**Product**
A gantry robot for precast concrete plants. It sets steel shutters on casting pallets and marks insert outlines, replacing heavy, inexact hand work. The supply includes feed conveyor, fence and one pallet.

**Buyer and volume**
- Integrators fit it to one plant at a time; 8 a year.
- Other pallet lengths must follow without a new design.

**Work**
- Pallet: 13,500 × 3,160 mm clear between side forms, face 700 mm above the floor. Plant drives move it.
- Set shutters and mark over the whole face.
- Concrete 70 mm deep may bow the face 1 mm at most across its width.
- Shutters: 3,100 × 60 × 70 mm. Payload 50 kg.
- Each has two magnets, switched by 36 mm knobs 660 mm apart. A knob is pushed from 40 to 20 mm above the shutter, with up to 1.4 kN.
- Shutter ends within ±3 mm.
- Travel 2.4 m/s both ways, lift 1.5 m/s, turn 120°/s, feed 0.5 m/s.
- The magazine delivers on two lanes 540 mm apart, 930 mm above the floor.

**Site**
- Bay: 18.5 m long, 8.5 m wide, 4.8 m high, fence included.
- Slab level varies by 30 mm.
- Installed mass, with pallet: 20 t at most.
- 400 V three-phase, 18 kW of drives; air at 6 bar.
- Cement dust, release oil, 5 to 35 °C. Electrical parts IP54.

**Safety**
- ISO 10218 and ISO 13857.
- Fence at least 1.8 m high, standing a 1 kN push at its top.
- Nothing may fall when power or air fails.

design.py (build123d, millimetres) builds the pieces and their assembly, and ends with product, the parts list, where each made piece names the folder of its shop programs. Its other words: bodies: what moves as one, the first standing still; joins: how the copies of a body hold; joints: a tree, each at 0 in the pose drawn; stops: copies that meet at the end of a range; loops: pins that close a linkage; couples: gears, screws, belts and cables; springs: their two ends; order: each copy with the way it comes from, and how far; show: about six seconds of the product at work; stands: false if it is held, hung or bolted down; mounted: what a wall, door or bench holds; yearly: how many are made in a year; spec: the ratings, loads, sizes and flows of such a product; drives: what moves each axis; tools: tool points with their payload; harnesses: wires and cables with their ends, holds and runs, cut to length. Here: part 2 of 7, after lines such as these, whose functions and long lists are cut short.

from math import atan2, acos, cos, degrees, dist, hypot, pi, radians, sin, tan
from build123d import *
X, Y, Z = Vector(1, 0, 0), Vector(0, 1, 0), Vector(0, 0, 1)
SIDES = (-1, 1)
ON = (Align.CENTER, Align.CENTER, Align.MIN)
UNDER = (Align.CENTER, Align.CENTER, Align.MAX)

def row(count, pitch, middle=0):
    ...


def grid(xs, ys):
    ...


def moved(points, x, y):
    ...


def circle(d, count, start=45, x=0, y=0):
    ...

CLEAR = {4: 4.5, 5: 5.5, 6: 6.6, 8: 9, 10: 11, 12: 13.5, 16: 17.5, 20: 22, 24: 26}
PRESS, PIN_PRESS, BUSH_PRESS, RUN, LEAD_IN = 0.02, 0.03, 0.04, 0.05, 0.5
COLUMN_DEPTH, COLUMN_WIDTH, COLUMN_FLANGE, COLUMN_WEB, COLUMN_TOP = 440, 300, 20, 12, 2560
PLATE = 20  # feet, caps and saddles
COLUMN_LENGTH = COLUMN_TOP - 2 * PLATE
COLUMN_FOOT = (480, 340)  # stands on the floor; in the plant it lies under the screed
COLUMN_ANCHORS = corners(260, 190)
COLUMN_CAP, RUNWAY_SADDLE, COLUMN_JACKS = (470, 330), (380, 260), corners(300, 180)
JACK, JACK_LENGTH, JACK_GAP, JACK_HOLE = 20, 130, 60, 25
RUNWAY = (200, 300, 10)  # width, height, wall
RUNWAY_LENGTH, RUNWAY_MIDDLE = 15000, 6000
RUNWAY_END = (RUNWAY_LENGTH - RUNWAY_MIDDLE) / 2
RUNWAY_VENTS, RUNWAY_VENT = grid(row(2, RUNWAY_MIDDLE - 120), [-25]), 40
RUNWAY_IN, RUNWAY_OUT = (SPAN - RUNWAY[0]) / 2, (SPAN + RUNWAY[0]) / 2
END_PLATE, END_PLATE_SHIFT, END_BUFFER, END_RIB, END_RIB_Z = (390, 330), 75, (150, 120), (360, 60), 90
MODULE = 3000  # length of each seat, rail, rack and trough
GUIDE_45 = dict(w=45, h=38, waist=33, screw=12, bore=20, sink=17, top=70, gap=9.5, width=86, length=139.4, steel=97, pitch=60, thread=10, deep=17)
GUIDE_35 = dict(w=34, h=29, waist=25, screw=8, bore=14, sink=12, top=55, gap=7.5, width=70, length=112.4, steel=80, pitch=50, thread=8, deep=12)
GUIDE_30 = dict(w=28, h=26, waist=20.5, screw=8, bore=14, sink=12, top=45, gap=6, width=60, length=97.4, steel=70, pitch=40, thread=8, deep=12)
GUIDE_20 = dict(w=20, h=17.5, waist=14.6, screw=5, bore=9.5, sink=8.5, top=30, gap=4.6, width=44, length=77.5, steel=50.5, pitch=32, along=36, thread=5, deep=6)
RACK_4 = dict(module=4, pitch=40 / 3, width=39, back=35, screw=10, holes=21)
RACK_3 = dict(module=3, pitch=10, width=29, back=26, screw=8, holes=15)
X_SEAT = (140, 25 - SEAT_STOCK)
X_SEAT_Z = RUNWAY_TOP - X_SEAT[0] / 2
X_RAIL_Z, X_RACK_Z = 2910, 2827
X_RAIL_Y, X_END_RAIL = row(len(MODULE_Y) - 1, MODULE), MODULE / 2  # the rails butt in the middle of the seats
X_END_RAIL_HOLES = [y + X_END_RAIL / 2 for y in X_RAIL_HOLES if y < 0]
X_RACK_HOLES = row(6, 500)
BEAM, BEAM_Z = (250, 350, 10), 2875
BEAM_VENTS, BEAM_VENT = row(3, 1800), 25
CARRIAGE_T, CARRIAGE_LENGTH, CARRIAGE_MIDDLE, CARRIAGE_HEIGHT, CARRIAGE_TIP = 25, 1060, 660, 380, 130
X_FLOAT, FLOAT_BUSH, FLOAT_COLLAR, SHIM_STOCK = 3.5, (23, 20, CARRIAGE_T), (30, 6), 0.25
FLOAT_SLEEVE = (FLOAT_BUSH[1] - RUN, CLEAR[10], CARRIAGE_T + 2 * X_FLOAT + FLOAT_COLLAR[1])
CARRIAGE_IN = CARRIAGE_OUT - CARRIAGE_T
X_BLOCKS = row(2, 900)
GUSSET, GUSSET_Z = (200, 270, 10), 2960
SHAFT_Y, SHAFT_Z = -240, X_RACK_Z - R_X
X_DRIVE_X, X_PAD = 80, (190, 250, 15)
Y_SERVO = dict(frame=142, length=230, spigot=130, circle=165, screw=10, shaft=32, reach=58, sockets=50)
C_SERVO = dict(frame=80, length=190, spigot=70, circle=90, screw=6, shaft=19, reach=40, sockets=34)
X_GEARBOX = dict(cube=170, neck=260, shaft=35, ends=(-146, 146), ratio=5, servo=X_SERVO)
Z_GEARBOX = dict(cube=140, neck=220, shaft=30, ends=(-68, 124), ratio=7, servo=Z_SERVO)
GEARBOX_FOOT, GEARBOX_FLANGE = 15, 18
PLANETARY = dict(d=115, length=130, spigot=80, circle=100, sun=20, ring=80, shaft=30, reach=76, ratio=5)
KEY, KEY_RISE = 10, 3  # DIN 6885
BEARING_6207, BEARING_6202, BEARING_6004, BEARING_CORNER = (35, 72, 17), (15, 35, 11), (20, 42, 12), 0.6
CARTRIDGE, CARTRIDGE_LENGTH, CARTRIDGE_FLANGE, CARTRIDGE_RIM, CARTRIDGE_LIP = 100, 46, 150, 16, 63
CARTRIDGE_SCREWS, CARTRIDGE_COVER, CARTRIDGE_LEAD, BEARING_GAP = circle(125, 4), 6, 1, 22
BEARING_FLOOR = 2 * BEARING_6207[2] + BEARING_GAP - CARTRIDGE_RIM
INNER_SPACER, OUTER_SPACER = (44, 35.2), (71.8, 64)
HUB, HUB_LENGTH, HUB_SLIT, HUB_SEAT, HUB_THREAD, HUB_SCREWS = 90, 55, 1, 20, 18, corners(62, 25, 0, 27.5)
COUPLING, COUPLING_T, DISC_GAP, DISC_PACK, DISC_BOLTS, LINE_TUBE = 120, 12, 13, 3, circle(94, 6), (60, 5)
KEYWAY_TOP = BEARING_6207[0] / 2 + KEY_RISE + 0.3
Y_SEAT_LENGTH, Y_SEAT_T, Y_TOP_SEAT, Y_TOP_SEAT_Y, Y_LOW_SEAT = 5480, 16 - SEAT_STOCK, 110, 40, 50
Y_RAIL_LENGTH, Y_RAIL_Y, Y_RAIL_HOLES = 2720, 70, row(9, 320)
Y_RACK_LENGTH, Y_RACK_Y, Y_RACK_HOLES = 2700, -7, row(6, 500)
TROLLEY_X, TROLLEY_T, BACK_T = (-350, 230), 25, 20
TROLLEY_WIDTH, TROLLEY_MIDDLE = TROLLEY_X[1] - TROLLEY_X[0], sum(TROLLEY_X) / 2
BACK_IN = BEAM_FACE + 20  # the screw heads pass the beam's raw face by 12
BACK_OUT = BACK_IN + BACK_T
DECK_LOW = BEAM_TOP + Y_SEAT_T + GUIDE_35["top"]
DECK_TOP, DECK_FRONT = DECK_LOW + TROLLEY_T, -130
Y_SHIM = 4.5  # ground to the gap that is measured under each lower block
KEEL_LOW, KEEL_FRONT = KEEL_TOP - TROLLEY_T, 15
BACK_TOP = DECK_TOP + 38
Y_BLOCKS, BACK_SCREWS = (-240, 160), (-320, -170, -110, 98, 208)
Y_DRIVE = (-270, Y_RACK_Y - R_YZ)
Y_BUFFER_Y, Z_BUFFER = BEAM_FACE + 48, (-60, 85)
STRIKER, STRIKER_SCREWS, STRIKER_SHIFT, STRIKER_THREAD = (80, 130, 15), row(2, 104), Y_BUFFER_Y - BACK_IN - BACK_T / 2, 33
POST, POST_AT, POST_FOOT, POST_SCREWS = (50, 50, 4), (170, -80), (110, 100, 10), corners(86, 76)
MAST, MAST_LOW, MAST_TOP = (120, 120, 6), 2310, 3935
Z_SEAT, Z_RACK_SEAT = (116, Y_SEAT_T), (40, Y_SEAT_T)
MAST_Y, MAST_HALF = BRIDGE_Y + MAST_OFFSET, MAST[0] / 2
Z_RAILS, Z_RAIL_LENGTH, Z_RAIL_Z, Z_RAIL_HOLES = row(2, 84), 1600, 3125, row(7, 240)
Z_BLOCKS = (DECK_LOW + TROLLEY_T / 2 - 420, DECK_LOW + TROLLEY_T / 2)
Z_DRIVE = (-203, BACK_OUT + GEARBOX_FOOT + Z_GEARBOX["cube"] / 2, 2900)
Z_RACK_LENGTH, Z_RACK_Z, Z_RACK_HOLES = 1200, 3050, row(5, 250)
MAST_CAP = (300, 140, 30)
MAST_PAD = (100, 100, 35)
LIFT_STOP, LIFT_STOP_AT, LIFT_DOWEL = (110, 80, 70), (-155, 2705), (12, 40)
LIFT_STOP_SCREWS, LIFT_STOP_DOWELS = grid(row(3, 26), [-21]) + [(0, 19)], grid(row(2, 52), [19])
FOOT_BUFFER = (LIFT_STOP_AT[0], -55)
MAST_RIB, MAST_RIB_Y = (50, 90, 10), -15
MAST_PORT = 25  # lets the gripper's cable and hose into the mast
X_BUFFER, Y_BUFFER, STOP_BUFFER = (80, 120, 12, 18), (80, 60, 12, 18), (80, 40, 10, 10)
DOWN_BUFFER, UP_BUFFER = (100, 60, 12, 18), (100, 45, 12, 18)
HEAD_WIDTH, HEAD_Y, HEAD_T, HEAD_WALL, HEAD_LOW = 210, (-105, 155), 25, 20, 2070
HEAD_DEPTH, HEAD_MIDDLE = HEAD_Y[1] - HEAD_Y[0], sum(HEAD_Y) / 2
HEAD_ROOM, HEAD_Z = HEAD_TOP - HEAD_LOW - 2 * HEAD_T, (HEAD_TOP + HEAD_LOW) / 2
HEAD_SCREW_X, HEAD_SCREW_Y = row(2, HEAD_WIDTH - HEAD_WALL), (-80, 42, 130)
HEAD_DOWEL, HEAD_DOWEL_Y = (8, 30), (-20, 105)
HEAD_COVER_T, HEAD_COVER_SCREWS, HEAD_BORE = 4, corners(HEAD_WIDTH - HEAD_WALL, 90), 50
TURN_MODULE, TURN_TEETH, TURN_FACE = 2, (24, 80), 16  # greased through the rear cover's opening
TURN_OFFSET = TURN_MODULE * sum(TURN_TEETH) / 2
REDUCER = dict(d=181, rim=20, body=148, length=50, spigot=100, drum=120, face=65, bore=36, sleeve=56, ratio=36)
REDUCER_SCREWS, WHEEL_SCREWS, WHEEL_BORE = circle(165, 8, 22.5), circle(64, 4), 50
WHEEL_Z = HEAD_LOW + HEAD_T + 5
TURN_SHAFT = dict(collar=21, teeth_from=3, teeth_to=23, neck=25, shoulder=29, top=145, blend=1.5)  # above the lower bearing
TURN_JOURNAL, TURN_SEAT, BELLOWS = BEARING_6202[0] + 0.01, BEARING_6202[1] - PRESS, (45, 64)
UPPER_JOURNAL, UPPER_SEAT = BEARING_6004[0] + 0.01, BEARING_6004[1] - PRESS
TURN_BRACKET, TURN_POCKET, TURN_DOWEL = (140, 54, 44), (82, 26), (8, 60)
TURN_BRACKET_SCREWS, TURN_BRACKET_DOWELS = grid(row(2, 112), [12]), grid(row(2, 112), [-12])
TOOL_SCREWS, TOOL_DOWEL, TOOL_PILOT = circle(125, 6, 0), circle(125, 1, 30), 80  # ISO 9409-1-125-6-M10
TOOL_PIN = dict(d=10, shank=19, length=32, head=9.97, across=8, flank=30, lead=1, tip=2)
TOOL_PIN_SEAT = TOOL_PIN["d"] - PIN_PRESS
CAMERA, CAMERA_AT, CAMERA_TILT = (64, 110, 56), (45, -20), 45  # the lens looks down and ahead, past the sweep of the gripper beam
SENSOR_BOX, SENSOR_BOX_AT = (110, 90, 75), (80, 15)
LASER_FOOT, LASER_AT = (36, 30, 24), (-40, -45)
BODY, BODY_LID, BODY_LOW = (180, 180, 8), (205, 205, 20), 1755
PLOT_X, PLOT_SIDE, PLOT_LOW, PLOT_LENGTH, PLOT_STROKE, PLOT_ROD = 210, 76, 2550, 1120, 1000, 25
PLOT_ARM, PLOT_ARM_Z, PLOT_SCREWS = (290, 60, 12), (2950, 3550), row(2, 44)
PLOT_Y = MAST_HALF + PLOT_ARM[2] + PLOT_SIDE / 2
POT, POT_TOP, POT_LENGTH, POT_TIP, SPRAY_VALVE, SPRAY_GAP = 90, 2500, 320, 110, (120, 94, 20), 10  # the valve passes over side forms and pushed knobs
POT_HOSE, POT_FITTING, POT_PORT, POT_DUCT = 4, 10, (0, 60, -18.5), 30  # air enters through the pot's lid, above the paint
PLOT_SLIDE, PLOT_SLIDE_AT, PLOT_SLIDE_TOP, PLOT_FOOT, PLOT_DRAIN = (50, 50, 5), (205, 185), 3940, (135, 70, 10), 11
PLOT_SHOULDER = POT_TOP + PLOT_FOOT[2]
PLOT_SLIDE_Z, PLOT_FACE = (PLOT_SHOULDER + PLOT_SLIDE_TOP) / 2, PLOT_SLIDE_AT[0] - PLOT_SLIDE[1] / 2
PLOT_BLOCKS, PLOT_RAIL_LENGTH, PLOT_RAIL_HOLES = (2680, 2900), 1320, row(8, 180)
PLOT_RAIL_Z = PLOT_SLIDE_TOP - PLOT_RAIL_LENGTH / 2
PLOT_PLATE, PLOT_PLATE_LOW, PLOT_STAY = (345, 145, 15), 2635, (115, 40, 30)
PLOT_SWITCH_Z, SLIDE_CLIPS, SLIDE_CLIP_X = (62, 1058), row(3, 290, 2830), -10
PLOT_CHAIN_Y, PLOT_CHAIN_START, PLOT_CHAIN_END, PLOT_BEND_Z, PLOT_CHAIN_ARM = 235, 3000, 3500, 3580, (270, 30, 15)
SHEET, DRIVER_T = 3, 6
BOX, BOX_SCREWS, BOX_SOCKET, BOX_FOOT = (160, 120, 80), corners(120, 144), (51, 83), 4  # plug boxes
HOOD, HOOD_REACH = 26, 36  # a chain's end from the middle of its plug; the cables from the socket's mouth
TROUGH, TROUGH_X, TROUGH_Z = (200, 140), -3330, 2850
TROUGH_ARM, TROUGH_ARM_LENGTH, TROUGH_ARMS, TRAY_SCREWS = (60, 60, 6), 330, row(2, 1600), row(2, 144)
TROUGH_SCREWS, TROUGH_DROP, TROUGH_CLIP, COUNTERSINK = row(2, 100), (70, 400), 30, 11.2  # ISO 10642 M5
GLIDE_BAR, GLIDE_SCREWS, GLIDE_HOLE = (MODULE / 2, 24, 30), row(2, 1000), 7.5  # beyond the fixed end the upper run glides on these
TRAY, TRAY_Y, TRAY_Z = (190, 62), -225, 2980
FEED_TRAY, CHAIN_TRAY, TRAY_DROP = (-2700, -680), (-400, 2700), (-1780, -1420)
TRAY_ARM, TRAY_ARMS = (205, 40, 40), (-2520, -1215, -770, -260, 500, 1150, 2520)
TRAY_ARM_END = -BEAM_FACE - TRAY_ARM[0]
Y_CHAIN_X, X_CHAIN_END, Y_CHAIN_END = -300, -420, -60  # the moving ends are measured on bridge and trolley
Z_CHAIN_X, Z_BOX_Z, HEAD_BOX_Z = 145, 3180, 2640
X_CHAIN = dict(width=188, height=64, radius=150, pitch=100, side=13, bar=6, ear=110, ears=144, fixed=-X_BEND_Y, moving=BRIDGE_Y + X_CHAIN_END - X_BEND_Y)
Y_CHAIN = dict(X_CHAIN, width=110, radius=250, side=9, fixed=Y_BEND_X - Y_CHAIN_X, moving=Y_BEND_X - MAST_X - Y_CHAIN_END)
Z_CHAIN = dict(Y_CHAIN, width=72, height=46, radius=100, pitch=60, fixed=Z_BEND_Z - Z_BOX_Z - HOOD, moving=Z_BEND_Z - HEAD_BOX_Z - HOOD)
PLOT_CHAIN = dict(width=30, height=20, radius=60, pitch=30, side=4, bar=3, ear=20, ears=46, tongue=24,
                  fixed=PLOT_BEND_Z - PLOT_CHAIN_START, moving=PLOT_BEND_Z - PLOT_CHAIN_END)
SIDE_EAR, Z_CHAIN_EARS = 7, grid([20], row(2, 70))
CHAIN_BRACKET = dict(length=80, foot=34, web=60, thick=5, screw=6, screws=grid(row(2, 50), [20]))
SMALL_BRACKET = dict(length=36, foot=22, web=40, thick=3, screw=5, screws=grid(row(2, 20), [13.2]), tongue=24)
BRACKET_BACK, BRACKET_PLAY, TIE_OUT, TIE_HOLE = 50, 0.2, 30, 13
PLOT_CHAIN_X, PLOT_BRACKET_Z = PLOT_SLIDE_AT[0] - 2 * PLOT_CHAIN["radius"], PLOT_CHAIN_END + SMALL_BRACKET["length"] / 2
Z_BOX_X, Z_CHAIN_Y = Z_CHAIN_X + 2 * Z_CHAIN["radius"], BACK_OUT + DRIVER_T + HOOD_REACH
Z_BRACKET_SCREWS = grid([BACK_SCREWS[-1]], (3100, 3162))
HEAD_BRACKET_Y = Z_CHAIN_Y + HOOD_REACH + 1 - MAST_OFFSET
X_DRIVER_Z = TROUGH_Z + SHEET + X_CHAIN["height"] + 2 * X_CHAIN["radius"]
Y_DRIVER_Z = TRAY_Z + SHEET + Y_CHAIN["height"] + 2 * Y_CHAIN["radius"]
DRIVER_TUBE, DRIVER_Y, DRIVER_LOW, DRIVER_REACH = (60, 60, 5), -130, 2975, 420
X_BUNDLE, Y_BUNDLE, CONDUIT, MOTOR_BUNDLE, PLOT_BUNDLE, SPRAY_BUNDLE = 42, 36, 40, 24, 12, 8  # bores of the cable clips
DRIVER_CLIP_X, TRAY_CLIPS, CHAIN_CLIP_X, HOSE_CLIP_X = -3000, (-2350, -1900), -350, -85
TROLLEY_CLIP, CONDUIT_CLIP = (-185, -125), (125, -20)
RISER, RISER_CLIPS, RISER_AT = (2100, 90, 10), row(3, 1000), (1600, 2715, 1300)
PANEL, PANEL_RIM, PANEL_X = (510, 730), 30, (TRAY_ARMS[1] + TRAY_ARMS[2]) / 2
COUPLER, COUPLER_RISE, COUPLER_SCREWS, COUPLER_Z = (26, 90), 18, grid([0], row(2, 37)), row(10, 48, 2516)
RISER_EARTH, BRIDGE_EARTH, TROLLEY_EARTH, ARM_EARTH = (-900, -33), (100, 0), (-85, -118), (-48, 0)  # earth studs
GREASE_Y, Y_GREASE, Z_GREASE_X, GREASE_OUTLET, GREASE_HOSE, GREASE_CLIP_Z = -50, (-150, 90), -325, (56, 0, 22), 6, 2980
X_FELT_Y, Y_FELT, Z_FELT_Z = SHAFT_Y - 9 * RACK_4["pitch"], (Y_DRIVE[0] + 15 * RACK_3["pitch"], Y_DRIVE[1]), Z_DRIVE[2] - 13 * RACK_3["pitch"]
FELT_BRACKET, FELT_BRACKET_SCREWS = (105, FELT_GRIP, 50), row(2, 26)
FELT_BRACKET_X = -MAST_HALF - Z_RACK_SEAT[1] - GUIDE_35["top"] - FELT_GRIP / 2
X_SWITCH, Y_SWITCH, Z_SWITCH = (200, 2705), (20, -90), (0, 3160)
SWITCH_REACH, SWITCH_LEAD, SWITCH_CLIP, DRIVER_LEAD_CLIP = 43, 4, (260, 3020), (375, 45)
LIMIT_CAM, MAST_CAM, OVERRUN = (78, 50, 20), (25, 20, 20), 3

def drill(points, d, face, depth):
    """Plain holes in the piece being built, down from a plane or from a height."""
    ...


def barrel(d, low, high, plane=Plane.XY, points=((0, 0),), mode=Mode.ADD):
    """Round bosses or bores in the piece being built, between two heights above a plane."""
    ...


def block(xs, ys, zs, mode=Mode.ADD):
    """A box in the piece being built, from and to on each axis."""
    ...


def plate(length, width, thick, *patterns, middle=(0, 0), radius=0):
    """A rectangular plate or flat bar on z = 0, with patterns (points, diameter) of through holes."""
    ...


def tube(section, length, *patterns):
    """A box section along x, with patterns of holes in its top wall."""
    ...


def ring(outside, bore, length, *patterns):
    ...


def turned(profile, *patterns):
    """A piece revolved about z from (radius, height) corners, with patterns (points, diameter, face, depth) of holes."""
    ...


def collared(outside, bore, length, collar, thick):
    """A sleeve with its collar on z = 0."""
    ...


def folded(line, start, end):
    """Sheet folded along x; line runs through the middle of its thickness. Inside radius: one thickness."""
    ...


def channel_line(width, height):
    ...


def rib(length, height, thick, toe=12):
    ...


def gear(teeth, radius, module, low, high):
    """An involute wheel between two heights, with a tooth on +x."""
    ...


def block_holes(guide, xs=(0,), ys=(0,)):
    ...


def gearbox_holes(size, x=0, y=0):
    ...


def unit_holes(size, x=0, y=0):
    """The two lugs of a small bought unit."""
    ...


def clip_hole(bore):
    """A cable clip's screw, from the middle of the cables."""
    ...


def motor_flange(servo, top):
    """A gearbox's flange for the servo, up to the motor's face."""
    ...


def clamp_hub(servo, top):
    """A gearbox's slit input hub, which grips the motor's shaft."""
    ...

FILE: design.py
def make_gearbox_output(size):
    cube, r = size["cube"], size["shaft"] / 2
    low, high = 0.25 * cube, 0.4 * cube
    with BuildPart() as part:
        with BuildSketch():  # the crown wheel
            Polygon((-low, 0), (-0.12 * cube, 0), (-0.12 * cube, low - 4), (-low / size["ratio"] - 0.5, low), (-high / size["ratio"] - 0.5, high), (-low, high), align=None)
        revolve(axis=Axis.X)
        barrel(2 * r, *size["ends"], Plane.YZ)
        barrel(2 * r + 10, 0.1 - 0.35 * cube, 0.35 * cube - 0.1, Plane.YZ)
        for end in size["ends"]:
            if abs(end) > cube / 2:  # a key in each free end
                block(row(2, 40, end - 23 * end / abs(end)), row(2, KEY), (-r - KEY_RISE, 0))
    return part.part


def make_planetary_housing():
    size = PLANETARY
    with BuildPart() as part:
        barrel(size["d"], 0, size["length"] - GEARBOX_FLANGE)
        barrel(size["spigot"] - RUN, -4, 0)
        add(motor_flange(Y_SERVO, size["length"]))
        barrel(size["ring"], 16, 54, mode=Mode.SUBTRACT)
        barrel(size["shaft"] + 0.1, -4, size["length"], mode=Mode.SUBTRACT)
        drill([(0, 0)], 62, size["length"], 70)
        barrel(10, 0, 18, points=circle(size["circle"], 4), mode=Mode.SUBTRACT)
    return part.part


def make_planetary_sun():
    with BuildPart() as part:
        add(clamp_hub(Y_SERVO, PLANETARY["length"]))
        barrel(30, 53, 65)
        barrel(PLANETARY["sun"] - 0.5, 29, 53)
    return part.part


def make_planetary_carrier():
    size = PLANETARY
    with BuildPart() as part:
        barrel(size["shaft"], -size["reach"], 20)
        barrel(size["ring"] - 4, 16.1, 28)
        barrel((size["ring"] - size["sun"]) / 2 - 0.5, 28, 52, points=circle((size["ring"] + size["sun"]) / 2, 3))
        block((0, size["shaft"] / 2 + KEY_RISE), row(2, KEY), (3 - size["reach"], 43 - size["reach"]))
    return part.part


def make_reducer_case():
    """Hollow cycloidal reducer; it hangs from z = 0."""
    size = REDUCER
    with BuildPart() as part:
        barrel(size["d"], -size["rim"], 0)
        barrel(size["body"], -size["length"], 0)
        barrel(size["spigot"] - RUN, 0, 6)
        chamfer(part.edges().sort_by(Axis.Z)[-1], 1)
        barrel(size["drum"] + 0.1, -size["length"], -8, mode=Mode.SUBTRACT)
        barrel(size["drum"] + 12.1, -42.05, -23.95, mode=Mode.SUBTRACT)  # track of the main bearings
        barrel(size["sleeve"] + 0.1, -8, 6, mode=Mode.SUBTRACT)
        drill(REDUCER_SCREWS, CLEAR[8], 0, size["rim"])
    return part.part


def make_reducer_output():
    size, face = REDUCER, -REDUCER["face"]
    with BuildPart() as part:
        barrel(size["body"] - 2, face, -size["length"] - 1)
        barrel(size["drum"], face, -9)
        barrel(size["drum"] + 12, -42, -24)
        barrel(size["sleeve"] + 1, -41, -9, mode=Mode.SUBTRACT)
        barrel(size["bore"] + 5, -41, 60)  # the centre tube keeps the cables off the fast input
        barrel(TOOL_PILOT - RUN, face - 5, face)
        chamfer(part.edges().sort_by(Axis.Z)[0], 1)
        barrel(size["bore"], face - 5, 60, mode=Mode.SUBTRACT)
        barrel(10, face, face + 13, points=TOOL_SCREWS + TOOL_DOWEL, mode=Mode.SUBTRACT)
    return part.part


def make_reducer_input():
    top = WHEEL_Z - HEAD_LOW
    with BuildPart() as part:
        barrel(REDUCER["sleeve"], -40, top)
        barrel(78, 6.1, top)
        barrel(WHEEL_BORE - RUN, top, top + 8)
        barrel(REDUCER["bore"] + 7, -40, top + 8, mode=Mode.SUBTRACT)
        drill(WHEEL_SCREWS, 6, top, 12)
    return part.part


def make_bellows_coupling():
    d, length = BELLOWS
    with BuildPart() as part:
        barrel(d - 12, 0, length)
        for z in row(5, 5, length / 2):
            barrel(d - 3, z - 1.2, z + 1.2)
        for z in (0, length - 18):
            barrel(d, z, z + 18)
            block((0, d), row(2, 1.5), (z, z + 18), Mode.SUBTRACT)
        barrel(C_SERVO["shaft"], 0, length, mode=Mode.SUBTRACT)
    return part.part


# ---------------------------------------------------------------- columns and runways

def make_column_foot():
    return plate(*COLUMN_FOOT, PLATE, (COLUMN_ANCHORS, CLEAR[24]))


def make_column_flange():
    return plate(COLUMN_LENGTH, COLUMN_WIDTH, COLUMN_FLANGE)


def make_column_web():
    return plate(COLUMN_LENGTH, COLUMN_DEPTH - 2 * COLUMN_FLANGE, COLUMN_WEB)


def make_column_cap():
    return plate(*COLUMN_CAP, PLATE, (COLUMN_JACKS, JACK))


def make_runway_saddle():
    return plate(*RUNWAY_SADDLE, PLATE, (COLUMN_JACKS, JACK_HOLE))


def make_runway_middle():
    with BuildPart() as part:
        add(tube(RUNWAY, RUNWAY_MIDDLE))
        drill(RUNWAY_VENTS, RUNWAY_VENT, Plane.XZ.offset(RUNWAY[0] / 2), RUNWAY[2])
    return part.part


def make_runway_end():
    return tube(RUNWAY, RUNWAY_END)


def make_runway_end_plate():
    return plate(*END_PLATE, PLATE, ([END_BUFFER], X_BUFFER[2]), ([(-END_PLATE_SHIFT, 0)], BEAM_VENT))


def make_runway_end_rib():
    return plate(*END_RIB, PLATE)


def make_x_seat():
    rail_holes = [s * (y + X_END_RAIL / 2) for s in SIDES for y in X_END_RAIL_HOLES]
    return plate(MODULE, *X_SEAT, (grid(rail_holes, [X_SEAT_Z - X_RAIL_Z]), GUIDE_45["screw"]),
                 (grid(X_RACK_HOLES, [X_SEAT_Z - X_RACK_Z - RACK_4["holes"]]), RACK_4["screw"]))


def make_trough_arm():
    return tube(TROUGH_ARM, TROUGH_ARM_LENGTH, ([(TROUGH_X + RUNWAY_OUT + TROUGH_ARM_LENGTH / 2 + x, 0) for x in TROUGH_SCREWS], 5))


def box_seat(face, thick, x=0, y=0, turn=0, hole=6):
    """The window and the screw holes for a plug box, in the piece being built."""
    with Locations(Location((x, y, face), (0, 0, turn))):
        Box(BOX_SOCKET[0] + 2, BOX_SOCKET[1] + 2, thick, align=UNDER, mode=Mode.SUBTRACT)
        with Locations(*BOX_SCREWS):
            Cylinder(hole / 2, thick, align=UNDER, mode=Mode.SUBTRACT)


def make_trough():
    """It guides the chain with 3 to spare on each side, over countersunk screws."""
    with BuildPart() as part:
        add(folded(channel_line(*TROUGH), -MODULE / 2, MODULE / 2))
        with Locations(Plane.XY.offset(SHEET)):
            with Locations(*grid(TROUGH_ARMS, TROUGH_SCREWS)):
                CounterSinkHole(CLEAR[5] / 2, COUNTERSINK / 2, SHEET, 90)
        drill(grid([-X_CHAIN["ear"]], row(2, X_CHAIN["ears"])) + [(TROUGH_CLIP, -clip_hole(X_BUNDLE))], CLEAR[6], SHEET, SHEET)
        glide_holes = [(middle + x, SHEET + X_CHAIN["height"] - GLIDE_BAR[2] / 2) for middle in row(2, GLIDE_BAR[0]) for x in GLIDE_SCREWS]
        drill(glide_holes, GLIDE_HOLE, Plane.XZ.offset(TROUGH[0] / 2), TROUGH[0])
        with BuildSketch():  # the cables leave through the middle trough's window; the others let dirt out
            with Locations((sum(TROUGH_DROP) / 2, 0)):
                RectangleRounded(TROUGH_DROP[1] - TROUGH_DROP[0], 130, 15)
        extrude(amount=SHEET, mode=Mode.SUBTRACT)
    return part.part


def make_glide_bar():
    """Its top is z = 0, and it lies against the trough's wall with y = 0."""
    length, width, height = GLIDE_BAR
    with BuildPart() as part:
        block(row(2, length - 2), (0, width), (-height, 0))
        chamfer(part.edges().filter_by(Axis.Y).group_by(Axis.Z)[-1], 3)
        barrel(6, -16, 0, Plane.XZ, grid(GLIDE_SCREWS, [-height / 2]), Mode.SUBTRACT)
    return part.part


def make_cable_riser():
    return plate(*RISER, (grid(RISER_CLIPS, [clip_hole(X_BUNDLE)]) + [RISER_EARTH], 6))


def make_limit_cam():
    return plate(*LIMIT_CAM)


# ---------------------------------------------------------------- bridge

def make_bridge_beam():
    """Built lying on its front; the holes in its back vent it for welding."""
    return tube((BEAM[1], BEAM[0], BEAM[2]), 2 * CARRIAGE_IN, (grid(BEAM_VENTS, [0]), BEAM_VENT))


def carriage_plate(block_hole):
    """x runs along the runway, y up from the middle of the beam."""
    rail, shaft = X_RAIL_Z - BEAM_Z, (SHAFT_Y, SHAFT_Z - BEAM_Z)
    side = [(CARRIAGE_MIDDLE / 2, -CARRIAGE_HEIGHT / 2), (CARRIAGE_LENGTH / 2, rail - CARRIAGE_TIP / 2),
            (CARRIAGE_LENGTH / 2, rail + CARRIAGE_TIP / 2), (CARRIAGE_MIDDLE / 2, CARRIAGE_HEIGHT / 2)]
    with BuildPart() as part:
        with BuildSketch():
            Polygon(*side, *[(-x, y) for x, y in reversed(side)], align=None)
        extrude(amount=CARRIAGE_T)
        drill(block_holes(GUIDE_45, X_BLOCKS, [rail]), block_hole, CARRIAGE_T, CARRIAGE_T)
        drill([(X_FELT_Y, shaft[1])], CLEAR[10], CARRIAGE_T, CARRIAGE_T)
        drill([shaft], CARTRIDGE + 2, CARRIAGE_T, CARRIAGE_T)  # play to set the mesh
        drill([(shaft[0] + x, shaft[1] + y) for x, y in CARTRIDGE_SCREWS], 10, CARRIAGE_T, CARRIAGE_T)
        drill([(X_SWITCH[0], X_SWITCH[1] - BEAM_Z), (Y_BUFFER_Y, 0)], 12, CARRIAGE_T, CARRIAGE_T)
        drill([(SWITCH_CLIP[0] - clip_hole(SWITCH_LEAD), SWITCH_CLIP[1] - BEAM_Z)], 6, CARRIAGE_T, CARRIAGE_T)
        drill([(rail + z, CARRIAGE_T / 2) for z in STRIKER_SCREWS], 10, Plane.YZ.offset(CARRIAGE_LENGTH / 2), STRIKER_THREAD)
        drill([(CARRIAGE_T / 2, rail + z) for z in STRIKER_SCREWS], 10, Plane.ZY.offset(CARRIAGE_LENGTH / 2), STRIKER_THREAD)
        drill([(CARRIAGE_T / 2, GREASE_Y)], 10, Plane.ZX.offset(CARRIAGE_HEIGHT / 2), 20)
    return part.part


def make_carriage_plate():
    return carriage_plate(CLEAR[10])


def make_floating_carriage_plate():
    return carriage_plate(FLOAT_BUSH[0] - BUSH_PRESS)


def make_float_sleeve():
    return collared(*FLOAT_SLEEVE, *FLOAT_COLLAR)


def block_shim(guide, thick):
    return plate(guide["steel"], guide["width"], thick, (block_holes(guide), CLEAR[guide["thread"]]), radius=3)


def make_x_shim():
    return block_shim(GUIDE_45, X_FLOAT)


def make_bridge_gusset():
    return rib(*GUSSET)


def make_gearbox_pad():
    return plate(*X_PAD, (gearbox_holes(X_GEARBOX), 10))


def make_pinion_housing():
    bore, c = BEARING_6207[1] / 2, CARTRIDGE_LEAD
    return turned([(bore + c, -CARTRIDGE_RIM), (CARTRIDGE_FLANGE / 2, -CARTRIDGE_RIM), (CARTRIDGE_FLANGE / 2, 0), (CARTRIDGE / 2, 0),
                   (CARTRIDGE / 2, CARTRIDGE_LENGTH - c), (CARTRIDGE / 2 - c, CARTRIDGE_LENGTH), (CARTRIDGE_LIP / 2, CARTRIDGE_LENGTH),
                   (CARTRIDGE_LIP / 2, BEARING_FLOOR), (bore, BEARING_FLOOR), (bore, c - CARTRIDGE_RIM)],
                  (CARTRIDGE_SCREWS, CLEAR[10], 0, CARTRIDGE_RIM))


def make_bearing_cover():
    return ring(CARTRIDGE_FLANGE, CARTRIDGE_LIP, CARTRIDGE_COVER, (CARTRIDGE_SCREWS, CLEAR[10]))


def make_inner_spacer():
    return ring(*INNER_SPACER, BEARING_GAP)


def make_outer_spacer():
    return ring(*OUTER_SPACER, BEARING_GAP)


def make_line_shaft(length):
    """A balanced tube with both disc packs and the lower half of each hub; x points up."""
    flange = HUB_LENGTH + 2
    pack = flange + COUPLING_T + DISC_GAP / 2
    with BuildPart() as part:
        barrel(LINE_TUBE[0], flange, length - flange)
        barrel(LINE_TUBE[0] - 2 * LINE_TUBE[1], flange, length - flange, mode=Mode.SUBTRACT)
        for face in (Plane.XY, Plane((0, 0, length), x_dir=X, z_dir=-Z)):
            barrel(HUB, 0, flange, face)
            for low in (flange, pack + DISC_GAP / 2):
                barrel(COUPLING, low, low + COUPLING_T, face)
            barrel(COUPLING - 4, *row(2, DISC_PACK, pack), face)
            barrel(18, *row(2, DISC_GAP, pack), face, DISC_BOLTS)
            with Locations(face):
                with Locations((HUB / 2 - HUB_SLIT / 2, 0)):
                    Box(HUB, HUB + 2, flange, align=ON, mode=Mode.SUBTRACT)
        barrel(BEARING_6207[0], 0, length, mode=Mode.SUBTRACT)
        screws = HUB_SCREWS + [(y, length - z) for y, z in HUB_SCREWS]
        drill(screws, CLEAR[8], Plane.YZ, HUB / 2)
        drill(screws, 15, Plane.YZ.offset(-HUB_SEAT), HUB / 2)
    return part.part


def make_hub_cap():
    with BuildPart() as part:
        add(ring(HUB, BEARING_6207[0], HUB_LENGTH))
        block((-HUB, HUB_SLIT / 2), row(2, HUB + 2), (0, HUB_LENGTH), Mode.SUBTRACT)
        block((0, KEYWAY_TOP), row(2, KEY + RUN), (0, HUB_LENGTH), Mode.SUBTRACT)
        barrel(8, 0, HUB_THREAD, Plane.YZ, HUB_SCREWS, Mode.SUBTRACT)
    return part.part


def along_both(length, holes, y):
    """The holes of two rails or racks that meet in the middle of the bridge."""
    return [(middle + x, y) for middle in row(2, length) for x in holes]


def make_y_top_seat():
    return plate(Y_SEAT_LENGTH, Y_TOP_SEAT, Y_SEAT_T, (along_both(Y_RAIL_LENGTH, Y_RAIL_HOLES, Y_RAIL_Y - Y_TOP_SEAT_Y), 8),
                 (along_both(Y_RACK_LENGTH, Y_RACK_HOLES, Y_RACK_Y + RACK_3["holes"] - Y_TOP_SEAT_Y), 8))


def make_y_lower_seat():
    return plate(Y_SEAT_LENGTH, Y_LOW_SEAT, Y_SEAT_T, (along_both(Y_RAIL_LENGTH, Y_RAIL_HOLES, 0), 8))


def make_tray_arm():
    """x runs from its free end to the beam."""
    length, width, height = TRAY_ARM
    with BuildPart() as part:
        add(plate(length, width, height, middle=(length / 2, 0)))
        drill([(TRAY_Y - TRAY_ARM_END + x, 0) for x in TRAY_SCREWS], 6, height, 15)
        drill([(height / 2, 0)], 6, Plane.ZY, 15)
        drill([BRIDGE_EARTH], 6, 15, 15)
    return part.part


def tray(start, end):
    with BuildPart() as part:
        add(folded(channel_line(*TRAY), start, end))
        drill(grid([x for x in TRAY_ARMS if start < x < end], TRAY_SCREWS), 7.5, SHEET, SHEET)
    return part.part


def make_feed_tray():
    with BuildPart() as part:
        add(tray(*FEED_TRAY))
        with BuildSketch():  # the cables drop through here to the couplings
            with Locations((sum(TRAY_DROP) / 2, 0)):
                RectangleRounded(TRAY_DROP[1] - TRAY_DROP[0], TRAY[0] - 40, 25)
        extrude(amount=SHEET, mode=Mode.SUBTRACT)
        drill(grid(TRAY_CLIPS, [clip_hole(X_BUNDLE)]), CLEAR[6], SHEET, SHEET)
    return part.part


def make_chain_tray():
    with BuildPart() as part:
        add(tray(*CHAIN_TRAY))
        drill(grid([Y_CHAIN_X + Y_CHAIN["ear"]], row(2, Y_CHAIN["ears"])) + [(CHAIN_CLIP_X, clip_hole(Y_BUNDLE))], CLEAR[6], SHEET, SHEET)
    return part.part


def make_coupling_plate():
    """x is the height above the floor and z = 0 its front; the folded rims keep it from swinging."""
    with BuildPart() as part:
        add(folded(channel_line(PANEL[0], PANEL_RIM), TRAY_Z - PANEL[1], TRAY_Z - SHEET))
        with BuildSketch():
            with Locations(*grid(row(14, 48, COUPLER_Z[6] + 24), row(2, 250))):
                SlotOverall(180, 22, rotation=90)
        extrude(amount=SHEET, mode=Mode.SUBTRACT)
        drill([(TRAY_Z - TRAY_ARM[2] / 2, x - PANEL_X) for x in TRAY_ARMS[1:3]], 7.5, SHEET, SHEET)
        drill(coupler_holes(), 4, SHEET, SHEET)
    return part.part


def coupler_holes():
    return [(z + y, x) for z in COUPLER_Z for x, y in COUPLER_SCREWS]


def make_driver_post():
    return tube(DRIVER_TUBE, X_DRIVER_Z - DRIVER_TUBE[1] - DRIVER_LOW)


def make_driver_arm():
    return tube(DRIVER_TUBE, DRIVER_REACH)


def bracket_holes(across):
    """The screws of the two brackets at a chain's moving end; x runs from that end toward the bend."""
    return [(BRACKET_BACK + x, s * (across / 2 + BRACKET_PLAY + y)) for s in SIDES for x, y in CHAIN_BRACKET["screws"]]


def make_x_driver_plate():
    """Its origin lies over the trough's middle, in line with the feed tray."""
    end = X_CHAIN_END - TRAY_Y
    threads = [(DRIVER_CLIP_X - TROUGH_X, -clip_hole(X_BUNDLE)), (DRIVER_LEAD_CLIP[0] - clip_hole(SWITCH_LEAD), DRIVER_LEAD_CLIP[1])]
    with BuildPart() as part:
        with BuildSketch() as outline:
            Polygon((-140, end - 105), (140, end - 105), (390, -60), (390, 135), (-140, 135), align=None)
            fillet(outline.vertices(), 15)
        extrude(amount=DRIVER_T)
        drill(threads + [(y, end - x) for x, y in bracket_holes(X_CHAIN["width"])], 6, DRIVER_T, DRIVER_T)
        drill(grid(row(2, X_BUNDLE), [end + TIE_OUT]), TIE_HOLE, DRIVER_T, DRIVER_T)
    return part.part


# ---------------------------------------------------------------- trolley

def trolley_shelf(front):
    """A plate on two Y blocks, tapped in its edge for the back plate."""
    with BuildPart() as part:
        block(TROLLEY_X, (front, BACK_IN), (0, TROLLEY_T))
        drill(block_holes(GUIDE_35, Y_BLOCKS, [Y_RAIL_Y]), CLEAR[8], TROLLEY_T, TROLLEY_T)
        drill(grid([TROLLEY_T / 2], BACK_SCREWS), 10, Plane.ZX.offset(BACK_IN), 28)
    return part.part


def make_trolley_top_plate():
    with BuildPart() as part:
        add(trolley_shelf(DECK_FRONT))
        drill([Y_DRIVE], PLANETARY["spigot"], TROLLEY_T, TROLLEY_T)
        drill(circle(PLANETARY["circle"], 4, 45, *Y_DRIVE) + [Y_FELT], CLEAR[10], TROLLEY_T, TROLLEY_T)
        drill([(POST_AT[0] + x, POST_AT[1] + y) for x, y in POST_SCREWS], 8, TROLLEY_T, TROLLEY_T)
        drill([Y_GREASE], 10, TROLLEY_T, TROLLEY_T)
        drill([Y_SWITCH, Z_BUFFER], 12, TROLLEY_T, TROLLEY_T)
    return part.part


def make_trolley_bottom_plate():
    return trolley_shelf(KEEL_FRONT)


def make_y_shim():
    return block_shim(GUIDE_35, Y_SHIM)

def make_trolley_back_plate():
    """x across, y the height above the floor."""
    felt = [(FELT_BRACKET_X, Z_FELT_Z + z) for z in FELT_BRACKET_SCREWS]
    strikers = [BEAM_Z + z for z in STRIKER_SCREWS]
    with BuildPart() as part:
        add(plate(TROLLEY_WIDTH, BACK_TOP - KEEL_LOW, BACK_T,
                  (grid(BACK_SCREWS, (KEEL_LOW + TROLLEY_T / 2, DECK_LOW + TROLLEY_T / 2)), CLEAR[10]),
                  (block_holes(GUIDE_30, Z_RAILS, Z_BLOCKS) + felt, CLEAR[8]),
                  (moved(LIFT_STOP_SCREWS, *LIFT_STOP_AT), CLEAR[12]), (moved(LIFT_STOP_DOWELS, *LIFT_STOP_AT), LIFT_DOWEL[0] + RUN),
                  (gearbox_holes(Z_GEARBOX, Z_DRIVE[0], Z_DRIVE[2]), 10), (Z_BRACKET_SCREWS, 8), ([Z_SWITCH], 12),
                  ([(Z_GREASE_X + clip_hole(GREASE_HOSE), GREASE_CLIP_Z)], 6), middle=(TROLLEY_MIDDLE, (BACK_TOP + KEEL_LOW) / 2), radius=8))
        drill(grid(strikers, [BACK_T / 2]), 10, Plane.YZ.offset(TROLLEY_X[1]), STRIKER_THREAD)
        drill(grid([BACK_T / 2], strikers), 10, Plane.ZY.offset(-TROLLEY_X[0]), STRIKER_THREAD)
        drill([(BACK_T / 2, Z_GREASE_X)], 10, Plane.ZX.offset(BACK_TOP), 20)
    return part.part


def striker_holes():
    return grid([-STRIKER_SHIFT], STRIKER_SCREWS)


def make_buffer_striker():
    return plate(*STRIKER, (striker_holes(), CLEAR[10]), radius=8)


def make_lift_stop():
    """The mast's buffer strikes it from below: the dowels take the shear, the lower row of screws the moment."""
    with BuildPart() as part:
        block((0, LIFT_STOP[0]), row(2, LIFT_STOP[1]), row(2, LIFT_STOP[2]))
        drill([(z, y) for y, z in LIFT_STOP_SCREWS], 12, Plane.ZY, 32)
        drill([(z, y) for y, z in LIFT_STOP_DOWELS], LIFT_DOWEL[0] - PIN_PRESS, Plane.ZY, 24)
    return part.part


def make_felt_bracket():
    length, width, height = FELT_BRACKET
    with BuildPart() as part:
        block((0, length), row(2, width), row(2, height))
        drill(grid(FELT_BRACKET_SCREWS, [0]), 8, Plane.ZY, 22)
        drill([(Z_DRIVE[1] - BACK_OUT, 0)], 10, Plane.XZ.offset(width / 2), width)
    return part.part


def make_post_foot():
    return plate(*POST_FOOT, (POST_SCREWS, CLEAR[8]), ([(0, 0)], 14), radius=8)


def make_trolley_post():
    return tube(POST, Y_DRIVER_Z - DECK_TOP - POST_FOOT[2])


def make_y_driver_plate():
    left, right, front, back = TROLLEY_CLIP[0] - 25, POST_AT[0] + 35, TRAY_Y - 95, CONDUIT_CLIP[1] + 25
    edge = TROLLEY_CLIP[1] + 25
    threads = moved(bracket_holes(Y_CHAIN["width"]), Y_CHAIN_END, TRAY_Y)
    threads += [TROLLEY_EARTH, (TROLLEY_CLIP[0] + clip_hole(Y_BUNDLE), TROLLEY_CLIP[1]), (CONDUIT_CLIP[0], CONDUIT_CLIP[1] - clip_hole(CONDUIT))]
    with BuildPart() as part:
        with BuildSketch() as outline:
            Polygon((Y_CHAIN_END - 60, front), (Y_CHAIN_END + 120, front), (right, TRAY_Y + 30), (right, back), (right - 110, back), (right - 170, edge),
                    (left, edge), (left, edge - 60), align=None)
            fillet(outline.vertices(), 12)
        extrude(amount=DRIVER_T)
        drill(threads, 6, DRIVER_T, DRIVER_T)
        drill(grid([Y_CHAIN_END - TIE_OUT], row(2, Y_BUNDLE, TRAY_Y)), TIE_HOLE, DRIVER_T, DRIVER_T)
    return part.part


def make_z_box_bracket():
    left, right = BACK_SCREWS[-1] - 24, Z_BOX_X + 88
    with BuildPart() as part:
        add(plate(right - left, 190, DRIVER_T, (Z_BRACKET_SCREWS, CLEAR[8]), ([(BACK_SCREWS[-1], Z_BLOCKS[1])], 22), middle=((left + right) / 2, Z_BOX_Z), radius=10))
        box_seat(DRIVER_T, DRIVER_T, Z_BOX_X, Z_BOX_Z, 90)
        drill([(Z_BOX_X + y, Z_BOX_Z + HOOD + x) for x, y in Z_CHAIN_EARS], 5, DRIVER_T, DRIVER_T)
    return part.part


# ---------------------------------------------------------------- mast and plotter

def make_mast():
    return tube(MAST, MAST_TOP - MAST_LOW, ([(HEAD_BOX_Z - (MAST_TOP + MAST_LOW) / 2, -HEAD_BRACKET_Y - DRIVER_T - BOX[2] / 2)], MAST_PORT))


def make_z_seat():
    return plate(Z_RAIL_LENGTH, *Z_SEAT, (grid(Z_RAIL_HOLES, Z_RAILS), 8))


def make_z_rack_seat():
    return plate(Z_RACK_LENGTH, *Z_RACK_SEAT, (grid(Z_RACK_HOLES, [0]), 8))


def make_mast_cam():
    return plate(*MAST_CAM)


def make_mast_foot():
    half, tongue = HEAD_WIDTH / 2 + 10, FOOT_BUFFER[0] - UP_BUFFER[0] / 2 - 5
    with BuildPart() as part:
        with BuildSketch() as outline:
            Polygon((tongue, HEAD_Y[0]), (half, HEAD_Y[0]), (half, MAST_HALF + 2), (-half, MAST_HALF + 2), (tongue, FOOT_BUFFER[1] + UP_BUFFER[0] / 2), align=None)
            fillet(outline.vertices(), 10)
        extrude(amount=PLATE)
        drill(grid(HEAD_SCREW_X, HEAD_SCREW_Y[:2]), CLEAR[10], PLATE, PLATE)
        drill([(0, 0)], HEAD_BORE, PLATE, PLATE)
        drill([FOOT_BUFFER], UP_BUFFER[2], PLATE, PLATE)
    return part.part


def make_mast_rib():
    return rib(*MAST_RIB, toe=10)


def make_mast_cap():
    """It reaches forward over the trolley's buffer."""
    return plate(*MAST_CAP, middle=((MAST_CAP[0] - MAST_CAP[1]) / 2, 0))


def make_mast_pad():
    return plate(*MAST_PAD)


def make_head_box_bracket():
    width = Z_CHAIN_X + 88 - MAST_HALF
    with BuildPart() as part:
        add(plate(width, 210, DRIVER_T, ([(Z_CHAIN_X + y, HOOD + x) for x, y in bracket_holes(Z_CHAIN["height"])], 6), middle=(MAST_HALF + width / 2, 15)))
        box_seat(DRIVER_T, DRIVER_T, Z_CHAIN_X, 0, 90)
    return part.part


def make_plotter_arm():
    return plate(*PLOT_ARM, (grid(PLOT_SCREWS, [0]), CLEAR[8]), ([(HOSE_CLIP_X - clip_hole(PLOT_BUNDLE), 0), ARM_EARTH], 6), middle=(40 - PLOT_ARM[0] / 2, 0))


def make_plot_cylinder():
    """Its front cap is z = 0; the rod has two flats, so that it can't turn."""
    with BuildPart() as part:
        for low, length, side in ((0, 40, PLOT_SIDE), (40, PLOT_LENGTH - 80, PLOT_SIDE - 4), (PLOT_LENGTH - 40, 40, PLOT_SIDE)):
            with BuildSketch(Plane.XY.offset(low)):
                RectangleRounded(side, side, 10)
            extrude(amount=length)
        for z in PLOT_ARM_Z:  # profile clamps
            block(row(2, PLOT_SIDE + 4), row(2, PLOT_SIDE), row(2, 30, z - PLOT_LOW))
        barrel(14, 0, PLOT_SIDE / 2 + 16, Plane.ZY, grid((20, PLOT_LENGTH - 20), [0]))  # push-in fittings
        barrel(63, 40, PLOT_LENGTH - 40, mode=Mode.SUBTRACT)
        with BuildSketch():
            Circle(PLOT_ROD / 2 + RUN)
            Rectangle(PLOT_ROD - 3 + 2 * RUN, 2 * PLOT_ROD, mode=Mode.INTERSECT)
        extrude(amount=40, mode=Mode.SUBTRACT)
        drill(grid(PLOT_SCREWS, [z - PLOT_LOW for z in PLOT_ARM_Z]), 8, Plane.XZ.offset(PLOT_SIDE / 2), 10)
    return part.part


def make_plot_rod():
    with BuildPart() as part:
        with BuildSketch(Plane.XY.offset(PLOT_SHOULDER - PLOT_LOW)):
            Circle(PLOT_ROD / 2)
            Rectangle(PLOT_ROD - 3, 2 * PLOT_ROD, mode=Mode.INTERSECT)
        extrude(amount=PLOT_LENGTH - 20)
        barrel(62.9, 40 + PLOT_STROKE, PLOT_LENGTH - 40)  # piston
        barrel(16, POT_TOP - PLOT_LOW - 20, PLOT_SHOULDER - PLOT_LOW)
    return part.part


def make_paint_nozzle():
    """A pressure pot hanging from z = 0; its tip sprays without touching the pallet."""
    r, floor = POT / 2, POT_TIP + 20 - POT_LENGTH
    with BuildPart() as part:
        add(turned([(0, -POT_LENGTH), (3, -POT_LENGTH), (9, 20 - POT_LENGTH), (9, POT_TIP - POT_LENGTH), (r, POT_TIP - POT_LENGTH), (r, floor),
                    (r - 3, floor), (r - 3, -25), (r, -25), (r, -12), (16, -12), (16, 0), (0, 0)]))
        barrel(POT_FITTING, 0, POT_PORT[1], Plane.ZX, [(POT_PORT[2], 0)])  # push-in fitting
        barrel(POT_HOSE, POT_DUCT - 2, POT_PORT[1], Plane.ZX, [(POT_PORT[2], 0)], Mode.SUBTRACT)
        barrel(2, -30, POT_PORT[2], points=[(0, POT_DUCT)], mode=Mode.SUBTRACT)
        barrel(POT - 12, floor, -30, mode=Mode.SUBTRACT)
        barrel(2, -POT_LENGTH, -30, mode=Mode.SUBTRACT)
        drill([(0, 0)], 16, 0, 23)
    return part.part


def make_spray_valve():
    """The pot's base, with the solenoid valve in it."""
    return plate(*SPRAY_VALVE, ([(0, 0)], 18), middle=((SPRAY_VALVE[1] - SPRAY_VALVE[0]) / 2, 0), radius=10)


def make_plot_stay():
    return plate(*PLOT_STAY)


def make_plot_guide_plate():
    """x is the height above the floor, y is measured back from the mast's axis."""
    length, width, _ = PLOT_PLATE
    return plate(*PLOT_PLATE, (block_holes(GUIDE_20, PLOT_BLOCKS, PLOT_SLIDE_AT[1:]), CLEAR[5]), middle=(PLOT_PLATE_LOW + length / 2, MAST_HALF + PLOT_ARM[2] + width / 2))


def make_plot_slide():
    """Drawn precision tube; x points up, and the rail lies on its top wall."""
    with BuildPart() as part:
        add(tube(PLOT_SLIDE, PLOT_SLIDE_TOP - PLOT_SHOULDER, (moved(grid(PLOT_RAIL_HOLES, [0]), PLOT_RAIL_Z - PLOT_SLIDE_Z, 0), GUIDE_20["screw"])))
        drill([(0, PLOT_BRACKET_Z - PLOT_SLIDE_Z + x) for x, _ in SMALL_BRACKET["screws"]], SMALL_BRACKET["screw"], Plane.ZX.offset(PLOT_SLIDE[0] / 2), PLOT_SLIDE[2])
        drill([(-SLIDE_CLIP_X - clip_hole(SPRAY_BUNDLE), z - PLOT_SLIDE_Z) for z in SLIDE_CLIPS], 6, Plane.ZX.offset(PLOT_SLIDE[0] / 2), PLOT_SLIDE[2])
    return part.part


def make_plot_foot():
    """x runs from the cylinder's rod to the slide, which drains through it."""
    slide = (PLOT_SLIDE_AT[1] - PLOT_Y, PLOT_X - PLOT_SLIDE_AT[0])
    return plate(*PLOT_FOOT, ([(0, 0)], CLEAR[16]), ([slide], PLOT_DRAIN), middle=(PLOT_FOOT[0] / 2 - 25, slide[1]))


def make_plot_chain_arm():
    """x is measured back from the mast's axis."""
    return plate(*PLOT_CHAIN_ARM, (grid(row(2, PLOT_CHAIN["ears"], PLOT_CHAIN_Y), [0]), 6), middle=(PLOT_CHAIN_ARM[0] / 2, 0))


# ---------------------------------------------------------------- turning head

def head_plate(*patterns):
    return plate(HEAD_WIDTH, HEAD_DEPTH, HEAD_T, (grid(HEAD_SCREW_X, HEAD_SCREW_Y), CLEAR[10]), (grid(HEAD_SCREW_X, HEAD_DOWEL_Y), HEAD_DOWEL[0] + RUN),
                 *patterns, middle=(0, HEAD_MIDDLE))


def make_head_top_plate():
    return head_plate(([(0, 0)], HEAD_BORE), ([(0, TURN_OFFSET)], C_SERVO["spigot"]), (circle(C_SERVO["circle"], 4, 45, 0, TURN_OFFSET), C_SERVO["screw"]))


def make_head_bottom_plate():
    with BuildPart() as part:
        add(head_plate(([(0, 0)], REDUCER["spigot"]), (REDUCER_SCREWS, 8), ([(0, TURN_OFFSET)], BEARING_6202[1] - 5),
                       (moved(TURN_BRACKET_SCREWS, 0, TURN_OFFSET), 8), (moved(TURN_BRACKET_DOWELS, 0, TURN_OFFSET), TURN_DOWEL[0] - PIN_PRESS)))
        drill([(0, TURN_OFFSET)], TURN_SEAT, HEAD_T, BEARING_6202[2])
    return part.part


def make_head_side_plate():
    """x runs along the head from the mast's axis, y up from its middle. Both sides have the holes for box and sensor."""
    with BuildPart() as part:
        block(HEAD_Y, row(2, HEAD_ROOM), (0, HEAD_WALL))
        drill(grid([HEAD_WALL / 2], HEAD_SCREW_Y), 10, Plane.ZX.offset(HEAD_ROOM / 2), 28)
        drill(grid(HEAD_SCREW_Y, [HEAD_WALL / 2]), 10, Plane.XZ.offset(HEAD_ROOM / 2), 28)
        drill(grid([HEAD_WALL / 2], HEAD_DOWEL_Y), HEAD_DOWEL[0] - PIN_PRESS, Plane.ZX.offset(HEAD_ROOM / 2), 18)
        drill(grid(HEAD_DOWEL_Y, [HEAD_WALL / 2]), HEAD_DOWEL[0] - PIN_PRESS, Plane.XZ.offset(HEAD_ROOM / 2), 18)
        heights = sorted({y for _, y in HEAD_COVER_SCREWS})
        drill(grid(heights, [HEAD_WALL / 2]), 6, Plane.YZ.offset(HEAD_Y[1]), 18)
        drill(grid([HEAD_WALL / 2], heights), 6, Plane.ZY.offset(-HEAD_Y[0]), 18)
        drill(unit_holes(SENSOR_BOX, *SENSOR_BOX_AT) + unit_holes(LASER_FOOT, *LASER_AT), 4, HEAD_WALL, HEAD_WALL)
    return part.part


def head_cover(*patterns):
    return plate(HEAD_WIDTH, HEAD_ROOM + 20, HEAD_COVER_T, (HEAD_COVER_SCREWS, CLEAR[6]), *patterns, radius=8)


def make_head_rear_cover():
    return head_cover()


def make_head_front_cover():
    return head_cover((unit_holes(CAMERA, *CAMERA_AT), 4))


def make_turn_wheel():
    with BuildPart() as part:
        add(gear(TURN_TEETH[1], TURN_MODULE * TURN_TEETH[1] / 2, TURN_MODULE, 0, TURN_FACE))
        drill([(0, 0)], WHEEL_BORE, TURN_FACE, TURN_FACE)
        Cone(WHEEL_BORE / 2 + LEAD_IN, WHEEL_BORE / 2, LEAD_IN, align=ON, mode=Mode.SUBTRACT)
        drill(WHEEL_SCREWS, CLEAR[6], TURN_FACE, TURN_FACE)
    return part.part


def turn_shaft_line():
    """The pinion's shaft above its teeth, as (radius, height)."""
    size, shaft, journal = TURN_SHAFT, C_SERVO["shaft"] / 2, UPPER_JOURNAL / 2
    neck, blend, shoulder = size["neck"] / 2, size["blend"], size["shoulder"]
    return [(neck + blend, size["teeth_to"]), (neck, size["teeth_to"] + blend), (neck, shoulder), (journal + LEAD_IN, shoulder), (journal, shoulder + LEAD_IN),
            (journal, shoulder + BEARING_6004[2]), (shaft, shoulder + BEARING_6004[2] + blend), (shaft, size["top"] - LEAD_IN), (shaft - LEAD_IN, size["top"])]


def make_turn_pinion():
    """A pinion cut on its shaft between two bearings; z = 0 is the shoulder on the lower one."""
    size, journal, low = TURN_SHAFT, TURN_JOURNAL / 2, -BEARING_6202[2]
    collar, blend = size["collar"] / 2, size["blend"]
    with BuildPart() as part:
        add(turned([(0, low), (journal - LEAD_IN, low), (journal, low + LEAD_IN), (journal, -LEAD_IN), (journal + LEAD_IN, 0), (collar, 0), (collar, size["teeth_from"] - blend),
                    (collar + blend, size["teeth_from"]), *turn_shaft_line(), (0, size["top"])]))
        add(gear(TURN_TEETH[0], TURN_MODULE * TURN_TEETH[0] / 2, TURN_MODULE, size["teeth_from"], size["teeth_to"]))
    return part.part


def make_turn_bracket():
    """It bridges the pinion's teeth and holds the upper bearing; built with its feet up."""
    with BuildPart() as part:
        add(plate(*TURN_BRACKET, ([(0, 0)], UPPER_SEAT), (TURN_BRACKET_SCREWS, CLEAR[8]), (TURN_BRACKET_DOWELS, TURN_DOWEL[0] + RUN), radius=5))
        drill([(0, 0)], TURN_POCKET[0], TURN_BRACKET[2], TURN_POCKET[1])
    return part.part


def unit(size):
    """The case of a small bought unit, with two lugs."""
    with BuildPart() as part:
        with BuildSketch():
            RectangleRounded(size[0], size[1], 6)
        extrude(amount=size[2])
        chamfer(part.edges().group_by(Axis.Z)[-1], 2)
        block(row(2, 16), row(2, size[1] + 26), (0, 4))
        drill(unit_holes(size), CLEAR[4], 4, 4)
    return part.part


def make_camera():
    with BuildPart() as part:
        add(unit(CAMERA))
        barrel(30, 0, 55, Plane((0, 25 - CAMERA[1] / 2, CAMERA[2] - 25), x_dir=X, z_dir=(0, -cos(radians(CAMERA_TILT)), sin(radians(CAMERA_TILT)))))
    return part.part


def make_sensor_box():
    return unit(SENSOR_BOX)


def make_laser_sensor():
    with BuildPart() as part:
        add(unit(LASER_FOOT))
        arm = Plane((0, 0, LASER_FOOT[2] / 2), x_dir=X, z_dir=(0, -0.45, 1))
        barrel(12, 0, 140, arm)
        barrel(44, 120, 160, arm)
    return part.part


# ---------------------------------------------------------------- gripper

def make_tool_flange():
    return plate(*BODY_LID, (TOOL_SCREWS, CLEAR[10]), (TOOL_DOWEL, TOOL_PIN_SEAT), ([(0, 0)], TOOL_PILOT), radius=20)


def make_tool_dowel():
    """Diamond locating pin; the two lands of its head face along y."""
    size, shank, head = TOOL_PIN, TOOL_PIN["d"] / 2, TOOL_PIN["head"] / 2
    with BuildPart() as part:
        add(turned([(0, 0), (shank - size["lead"], 0), (shank, size["lead"]), (shank, size["shank"]), (head, size["shank"]),
                    (head, size["length"] - size["tip"]), (head - size["tip"], size["length"]), (0, size["length"])]))
        x = size["across"] / 2
        y = x / tan(radians(size["flank"]))
        with BuildSketch(Plane.XY.offset(size["shank"])):
            Circle(size["d"])
            Polygon((x, 0), (0, y), (-x, 0), (0, -y), mode=Mode.SUBTRACT)
        extrude(amount=size["length"] - size["shank"], mode=Mode.SUBTRACT)
    return part.part
